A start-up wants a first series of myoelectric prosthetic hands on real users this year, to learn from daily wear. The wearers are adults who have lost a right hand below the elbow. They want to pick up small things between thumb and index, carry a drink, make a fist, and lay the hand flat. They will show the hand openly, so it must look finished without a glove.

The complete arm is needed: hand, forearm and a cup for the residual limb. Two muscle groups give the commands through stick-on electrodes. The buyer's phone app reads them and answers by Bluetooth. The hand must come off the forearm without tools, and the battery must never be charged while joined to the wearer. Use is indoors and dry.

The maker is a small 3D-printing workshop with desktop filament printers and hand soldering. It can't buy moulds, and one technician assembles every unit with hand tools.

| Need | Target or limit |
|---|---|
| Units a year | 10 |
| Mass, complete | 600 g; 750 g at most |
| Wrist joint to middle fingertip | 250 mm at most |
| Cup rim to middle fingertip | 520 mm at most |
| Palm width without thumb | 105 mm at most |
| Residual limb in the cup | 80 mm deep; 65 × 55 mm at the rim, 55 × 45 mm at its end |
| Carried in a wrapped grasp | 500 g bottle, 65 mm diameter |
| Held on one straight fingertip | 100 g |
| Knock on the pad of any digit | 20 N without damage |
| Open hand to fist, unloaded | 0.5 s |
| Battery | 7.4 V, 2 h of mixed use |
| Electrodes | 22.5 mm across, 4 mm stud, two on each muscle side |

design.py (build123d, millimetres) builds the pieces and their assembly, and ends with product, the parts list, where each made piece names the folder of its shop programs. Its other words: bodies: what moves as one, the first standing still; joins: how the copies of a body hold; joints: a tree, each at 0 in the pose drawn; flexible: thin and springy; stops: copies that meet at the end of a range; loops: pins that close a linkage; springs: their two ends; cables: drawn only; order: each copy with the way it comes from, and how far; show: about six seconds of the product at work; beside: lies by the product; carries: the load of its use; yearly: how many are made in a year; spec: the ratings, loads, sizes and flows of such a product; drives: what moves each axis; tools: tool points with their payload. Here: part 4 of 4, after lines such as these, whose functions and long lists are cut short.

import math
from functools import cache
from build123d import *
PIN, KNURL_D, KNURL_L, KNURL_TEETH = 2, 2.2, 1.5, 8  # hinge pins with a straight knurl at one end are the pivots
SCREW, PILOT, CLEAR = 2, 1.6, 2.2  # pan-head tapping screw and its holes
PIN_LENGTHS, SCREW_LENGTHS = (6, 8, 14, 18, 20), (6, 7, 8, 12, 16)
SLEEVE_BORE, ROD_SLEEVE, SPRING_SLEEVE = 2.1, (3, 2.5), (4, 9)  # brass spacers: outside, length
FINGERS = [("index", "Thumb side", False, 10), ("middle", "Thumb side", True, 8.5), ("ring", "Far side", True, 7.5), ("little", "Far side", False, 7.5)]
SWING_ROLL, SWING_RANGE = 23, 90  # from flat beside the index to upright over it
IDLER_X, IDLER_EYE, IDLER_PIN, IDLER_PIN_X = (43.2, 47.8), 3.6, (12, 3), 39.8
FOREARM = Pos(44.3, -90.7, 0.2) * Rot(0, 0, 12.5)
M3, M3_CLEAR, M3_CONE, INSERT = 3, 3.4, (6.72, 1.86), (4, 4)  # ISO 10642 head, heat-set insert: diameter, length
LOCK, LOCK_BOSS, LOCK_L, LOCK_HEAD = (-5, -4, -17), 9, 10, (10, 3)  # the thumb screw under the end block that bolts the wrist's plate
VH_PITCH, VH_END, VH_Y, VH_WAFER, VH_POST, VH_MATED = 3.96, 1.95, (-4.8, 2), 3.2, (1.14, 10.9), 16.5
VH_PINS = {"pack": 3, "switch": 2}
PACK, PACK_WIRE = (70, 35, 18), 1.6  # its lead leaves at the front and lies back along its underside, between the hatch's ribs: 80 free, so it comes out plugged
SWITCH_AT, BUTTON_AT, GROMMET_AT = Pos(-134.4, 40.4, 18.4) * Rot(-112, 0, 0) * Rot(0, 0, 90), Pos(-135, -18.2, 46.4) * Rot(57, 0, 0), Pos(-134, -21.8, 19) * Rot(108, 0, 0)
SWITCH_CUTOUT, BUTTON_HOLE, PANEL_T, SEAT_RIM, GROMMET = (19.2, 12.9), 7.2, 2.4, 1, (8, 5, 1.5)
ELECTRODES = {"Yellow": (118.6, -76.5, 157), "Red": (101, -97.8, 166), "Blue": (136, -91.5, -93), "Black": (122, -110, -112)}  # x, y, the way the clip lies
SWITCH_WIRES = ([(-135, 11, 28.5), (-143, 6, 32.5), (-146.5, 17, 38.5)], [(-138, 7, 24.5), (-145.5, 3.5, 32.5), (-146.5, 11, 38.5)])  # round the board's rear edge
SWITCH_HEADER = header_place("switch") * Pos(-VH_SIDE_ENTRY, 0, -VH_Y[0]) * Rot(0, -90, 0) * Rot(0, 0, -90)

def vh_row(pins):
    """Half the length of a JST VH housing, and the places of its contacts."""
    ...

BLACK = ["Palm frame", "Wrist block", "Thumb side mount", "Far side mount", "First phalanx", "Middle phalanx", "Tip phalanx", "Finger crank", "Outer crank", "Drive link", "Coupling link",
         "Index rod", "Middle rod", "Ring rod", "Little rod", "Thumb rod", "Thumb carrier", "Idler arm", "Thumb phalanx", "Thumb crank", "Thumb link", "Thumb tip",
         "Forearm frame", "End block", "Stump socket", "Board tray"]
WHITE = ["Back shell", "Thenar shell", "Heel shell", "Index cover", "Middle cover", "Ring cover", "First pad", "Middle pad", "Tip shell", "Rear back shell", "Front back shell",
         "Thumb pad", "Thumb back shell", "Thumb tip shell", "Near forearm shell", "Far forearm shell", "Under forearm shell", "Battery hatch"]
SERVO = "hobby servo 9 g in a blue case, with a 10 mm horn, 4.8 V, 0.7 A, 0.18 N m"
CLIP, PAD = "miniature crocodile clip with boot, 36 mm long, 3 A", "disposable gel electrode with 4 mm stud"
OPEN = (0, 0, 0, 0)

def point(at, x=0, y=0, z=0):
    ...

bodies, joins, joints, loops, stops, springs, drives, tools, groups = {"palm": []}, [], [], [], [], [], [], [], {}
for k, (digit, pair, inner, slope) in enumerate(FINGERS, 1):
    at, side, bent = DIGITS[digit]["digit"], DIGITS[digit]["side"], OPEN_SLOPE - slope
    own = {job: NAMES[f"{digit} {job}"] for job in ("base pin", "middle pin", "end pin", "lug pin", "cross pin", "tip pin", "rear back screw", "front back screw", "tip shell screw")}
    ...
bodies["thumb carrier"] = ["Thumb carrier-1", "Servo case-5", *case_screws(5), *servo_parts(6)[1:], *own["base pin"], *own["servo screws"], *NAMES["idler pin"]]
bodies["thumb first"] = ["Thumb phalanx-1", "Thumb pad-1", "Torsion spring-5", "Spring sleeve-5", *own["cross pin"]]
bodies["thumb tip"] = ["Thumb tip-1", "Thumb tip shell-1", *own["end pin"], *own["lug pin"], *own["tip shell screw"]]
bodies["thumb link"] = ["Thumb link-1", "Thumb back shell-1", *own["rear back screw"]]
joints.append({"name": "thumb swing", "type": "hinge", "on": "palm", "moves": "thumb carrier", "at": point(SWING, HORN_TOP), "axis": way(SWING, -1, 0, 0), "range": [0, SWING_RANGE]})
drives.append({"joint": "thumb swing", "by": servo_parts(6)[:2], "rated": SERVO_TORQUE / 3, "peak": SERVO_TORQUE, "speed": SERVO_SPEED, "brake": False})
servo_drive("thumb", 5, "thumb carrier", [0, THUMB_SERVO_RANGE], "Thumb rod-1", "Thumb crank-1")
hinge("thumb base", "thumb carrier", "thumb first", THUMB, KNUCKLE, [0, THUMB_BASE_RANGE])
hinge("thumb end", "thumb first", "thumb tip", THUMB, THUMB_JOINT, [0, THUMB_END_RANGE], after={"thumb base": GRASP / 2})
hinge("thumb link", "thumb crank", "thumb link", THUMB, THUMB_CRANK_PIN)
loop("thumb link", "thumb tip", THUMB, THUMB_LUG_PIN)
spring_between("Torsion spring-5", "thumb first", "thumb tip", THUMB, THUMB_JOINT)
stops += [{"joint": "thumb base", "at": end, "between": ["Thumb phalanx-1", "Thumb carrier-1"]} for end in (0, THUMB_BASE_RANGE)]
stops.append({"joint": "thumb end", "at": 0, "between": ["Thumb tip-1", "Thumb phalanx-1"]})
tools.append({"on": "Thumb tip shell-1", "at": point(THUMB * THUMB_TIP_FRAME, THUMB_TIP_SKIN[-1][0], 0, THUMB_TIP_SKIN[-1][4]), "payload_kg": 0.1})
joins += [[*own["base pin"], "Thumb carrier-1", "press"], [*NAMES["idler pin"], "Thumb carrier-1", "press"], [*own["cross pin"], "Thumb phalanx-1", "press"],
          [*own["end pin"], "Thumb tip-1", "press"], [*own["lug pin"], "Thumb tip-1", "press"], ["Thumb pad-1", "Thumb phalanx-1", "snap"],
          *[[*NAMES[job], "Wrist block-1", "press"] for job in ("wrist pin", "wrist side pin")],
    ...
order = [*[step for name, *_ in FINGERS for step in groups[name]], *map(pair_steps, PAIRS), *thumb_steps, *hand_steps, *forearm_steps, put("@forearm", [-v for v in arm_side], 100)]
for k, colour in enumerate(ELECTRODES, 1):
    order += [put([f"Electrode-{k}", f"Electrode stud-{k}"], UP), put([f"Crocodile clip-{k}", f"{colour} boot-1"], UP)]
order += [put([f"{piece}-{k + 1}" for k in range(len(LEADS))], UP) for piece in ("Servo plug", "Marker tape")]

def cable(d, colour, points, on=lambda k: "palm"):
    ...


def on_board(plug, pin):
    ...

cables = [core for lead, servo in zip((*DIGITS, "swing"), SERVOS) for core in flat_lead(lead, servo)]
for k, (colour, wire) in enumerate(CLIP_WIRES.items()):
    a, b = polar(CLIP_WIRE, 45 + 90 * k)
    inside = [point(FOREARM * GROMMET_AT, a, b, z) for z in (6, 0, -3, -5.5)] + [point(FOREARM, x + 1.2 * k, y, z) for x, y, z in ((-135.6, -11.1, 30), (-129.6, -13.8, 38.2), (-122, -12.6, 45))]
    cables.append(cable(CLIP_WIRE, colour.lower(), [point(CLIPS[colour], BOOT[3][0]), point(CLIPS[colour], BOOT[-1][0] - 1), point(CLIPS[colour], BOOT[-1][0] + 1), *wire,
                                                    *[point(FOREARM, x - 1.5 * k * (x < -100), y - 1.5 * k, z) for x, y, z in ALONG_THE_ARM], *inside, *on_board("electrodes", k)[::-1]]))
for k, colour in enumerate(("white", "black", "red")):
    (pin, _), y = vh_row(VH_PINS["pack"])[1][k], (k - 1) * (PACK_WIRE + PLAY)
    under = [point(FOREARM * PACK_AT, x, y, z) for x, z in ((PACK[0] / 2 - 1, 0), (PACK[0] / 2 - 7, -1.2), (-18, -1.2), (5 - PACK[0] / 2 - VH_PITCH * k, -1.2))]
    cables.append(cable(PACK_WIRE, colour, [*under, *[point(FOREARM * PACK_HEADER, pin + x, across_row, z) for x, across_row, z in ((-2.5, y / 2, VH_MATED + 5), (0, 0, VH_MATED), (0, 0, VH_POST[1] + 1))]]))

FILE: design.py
for k, colour in enumerate(("black", "red")):
    side = 2 * k - 1
    tail = [point(FOREARM * SWITCH_HEADER, vh_row(VH_PINS["switch"])[1][k][0], 0, z) for z in (VH_MATED, VH_POST[1] + 1)]
    cables.append(cable(PACK_WIRE, colour, [*[point(FOREARM * SWITCH_AT, 3.5 * side, 0, z) for z in (-17, -19)], *[point(FOREARM, *spot) for spot in SWITCH_WIRES[k]], *tail]))
    run = [point(FOREARM * BUTTON_AT, 2.5 * side, 0, -19), point(FOREARM, -132 + 2.5 * side, 8, 38), point(FOREARM, -122 + 1.5 * side, 14, 45.5), point(FOREARM, -115 + 1.5 * side, 22.5, 47.5)]
    cables.append(cable(1, colour, [*run, *on_board("button", k)[::-1]]))


def grip(fingers, middle_joints, thumb, thumb_end):
    return {f"{name} servo": a for (name, *_), a in zip(FINGERS, fingers)} | {f"{name} middle": a for (name, *_), a in zip(FINGERS, middle_joints)} | {"thumb servo": thumb, "thumb end": thumb_end}


product = {
    "name": "Myoelectric prosthetic hand",
    "yearly": 10,
    "pieces": {
        **{name: {"folder": name.lower().replace(" ", "_"), "material": "ABS", "finish": "black plastic"} for name in BLACK},
        **{name: {"folder": name.lower().replace(" ", "_"), "material": "ABS", "finish": "white paint"} for name in WHITE},
        "Torsion spring": {"folder": "torsion_spring", "material": "stainless spring steel 301", "finish": "stainless steel", "flexible": True},
        "Controller board": {"folder": "controller_board", "material": "FR4", "finish": "green plastic"},
        "Servo case": {"bought": SERVO, "material": "polycarbonate", "finish": "#172f8c plastic", "grams": 8.3},
        "Servo output": {"bought": SERVO, "material": "pom", "finish": "white plastic", "grams": 0.3},
        "Servo horn": {"bought": SERVO, "material": "pom", "finish": "white plastic", "grams": 0.4},
        "Servo case screw": {"bought": SERVO, "material": "steel", "finish": "nickel", "grams": 0.025},
        "Servo plug": {"bought": "servo plug, 3 contacts at 2.54 mm", "material": "pa6", "finish": "black plastic", "grams": 0.5},
        "Marker tape": {"bought": "vinyl marker tape", "material": "soft pvc", "finish": "yellow plastic", "grams": 0.1},
        "Battery pack": {"bought": "lithium polymer pack 2S, 7.4 V, 1.8 Ah, 5 A, with protection and balancing board and thermistor, on a 3-core lead 80 long", "material": "lithium polymer", "finish": "blue plastic", "grams": 88},
        **{f"{plug} header": {"bought": f"JST VH header {kind}, 3.96 pitch, 10 A", "material": "pa6", "finish": "white plastic", "grams": grams} for plug, kind, grams in (("Pack", "B3P-VH", 0.8), ("Switch", "B2PS-VH", 0.7))},
        **{f"{plug} plug": {"bought": f"JST VH plug {kind} with latch and crimp contacts, 10 A", "material": "pa6", "finish": "white plastic", "grams": grams} for plug, kind, grams in (("Pack", "VHR-3N", 1.1), ("Switch", "VHR-2N", 0.8))},
        **{name: {"bought": f"hook-and-loop strap {size}", "material": "fabric", "finish": "black fabric", "flexible": True, "grams": grams} for name, size, grams in (("Arm band", "25 x 350", 4), ("Side strap", "20 x 200", 2))},
        "Main switch": {"bought": "snap-in rocker switch 21 x 15, on-off, 6 A", "material": "pa6", "finish": "black plastic", "grams": 4},
        "Grip button": {"bought": "panel push button 7 mm, momentary, 0.5 A", "material": "pa6", "finish": "black plastic", "grams": 2,
                        "threads": [{"male": True, "d": 7, "pitch": 0.75, "from": [0, 0, -PANEL_T], "to": [0, 0, 3]}]},
        "Button nut": {"bought": "panel nut M7 x 0.75", "material": "brass", "finish": "nickel", "grams": 0.8, "threads": [{"male": False, "d": 7, "pitch": 0.75, "from": [0, 0, 0], "to": [0, 0, 2]}]},
        "Insert": {"bought": "INSERT M3x4", "finish": "brass"},
        "Socket screw": {"bought": "ISO10642 M3x8", "finish": "stainless steel"},
        "Lock screw": {"bought": "knurled thumb screw M3 x 10, head 10 x 3", "material": "steel", "finish": "blackened steel", "grams": 2.3,
                       "threads": [{"male": True, "d": M3, "pitch": 0.5, "from": [0, 0, 0], "to": [0, 0, -LOCK_L]}]},
        "Grommet": {"bought": "rubber grommet for an 8 mm hole, 8 x 5, 1.5 mm panel", "material": "rubber", "finish": "black rubber", "grams": 0.4},
        "Cable tie": {"bought": "nylon cable tie 2.5 mm wide, its tail cut off", "material": "pa6", "finish": "black plastic", "grams": 0.1},
        **{name: {"bought": f"brass spacer sleeve {d} x {SLEEVE_BORE} x {length}", "material": "brass", "finish": "brass", "grams": grams}
           for name, (d, length), grams in (("Rod sleeve", ROD_SLEEVE, 0.08), ("Spring sleeve", SPRING_SLEEVE, 0.68))},
        "Rod screw": {"bought": "wafer-head tapping screw 2 x 8, head 4 x 0.8", "material": "steel", "finish": "zinc steel", "grams": 0.2,
                      "threads": [{"male": True, "d": SCREW, "pitch": -0.9, "from": [0, 0, 0], "to": [0, 0, -8]}]},
        "Electrode": {"bought": PAD, "material": "foam", "finish": "#d8d8d4 plastic", "grams": 0.4},
        "Electrode stud": {"bought": PAD, "material": "stainless steel", "finish": "nickel", "grams": 0.4},
        "Crocodile clip": {"bought": CLIP, "material": "mild steel, plated", "finish": "brass", "grams": 1.6},
        **{f"{colour} boot": {"bought": CLIP, "material": "soft pvc", "finish": f"{shade} plastic", "grams": 0.9}
           for colour, shade in zip(ELECTRODES, ("#e6b800", "#c01414", "#141c50", "black"))},
        **{f"Pin {length}": {"bought": f"knurled hinge pin {d} x {length}, straight knurl at one end", "material": "stainless steel", "finish": "stainless steel", "grams": round(0.0061 * d * d * length, 2)}
           for length, d in (*[(length, PIN) for length in PIN_LENGTHS], IDLER_PIN)},
        **{f"Screw {length}": {"bought": f"TAPPING {SCREW}x{length}", "finish": "blackened steel" if length == 12 else "zinc steel"} for length in SCREW_LENGTHS}},
    "bodies": bodies, "joins": joins, "joints": joints, "loops": loops, "stops": stops, "springs": springs, "drives": drives, "tools": tools, "cables": cables, "order": order,
    "beside": ["Forearm frame-1"],
    "carries": [{"on": ["Middle cover-1", "Ring cover-1"], "newtons": 4.9},  # a 500 g bottle in the palm
                {"on": [f"First pad-{k + 1}" for k in range(len(FINGERS))], "newtons": 4.9}],  # and hanging in the fingers
    "show": [{"move": grip(OPEN, OPEN, 45, 0), "seconds": 0.7},  # the thumb folds across the palm
             {"move": grip(OPEN, OPEN, 0, 0) | {"thumb swing": SWING_RANGE}, "seconds": 0.9},  # and swings up, opposite the index
             {"move": grip((82, 55, 35, 25), OPEN, 10, 0), "seconds": 1},  # tip pinch, in the index's plane
             {"move": grip((57, 69, 55, 44), (34, 32, 34, 34), 7, 11), "seconds": 1},
             {"move": grip(OPEN, OPEN, 0, 0) | {"thumb swing": 0}, "seconds": 0.7},
             {"move": grip((115, 126, 125, 125), (50, 82, 82, 82), 0, 0), "seconds": 0.9},  # fist: three tips at the palm, the index at the thumb's root
             {"move": grip(OPEN, OPEN, 0, 0), "seconds": 0.9}],
    "spec": {"grams": 600, "volts": 7.4, "run_hours": 2},
}
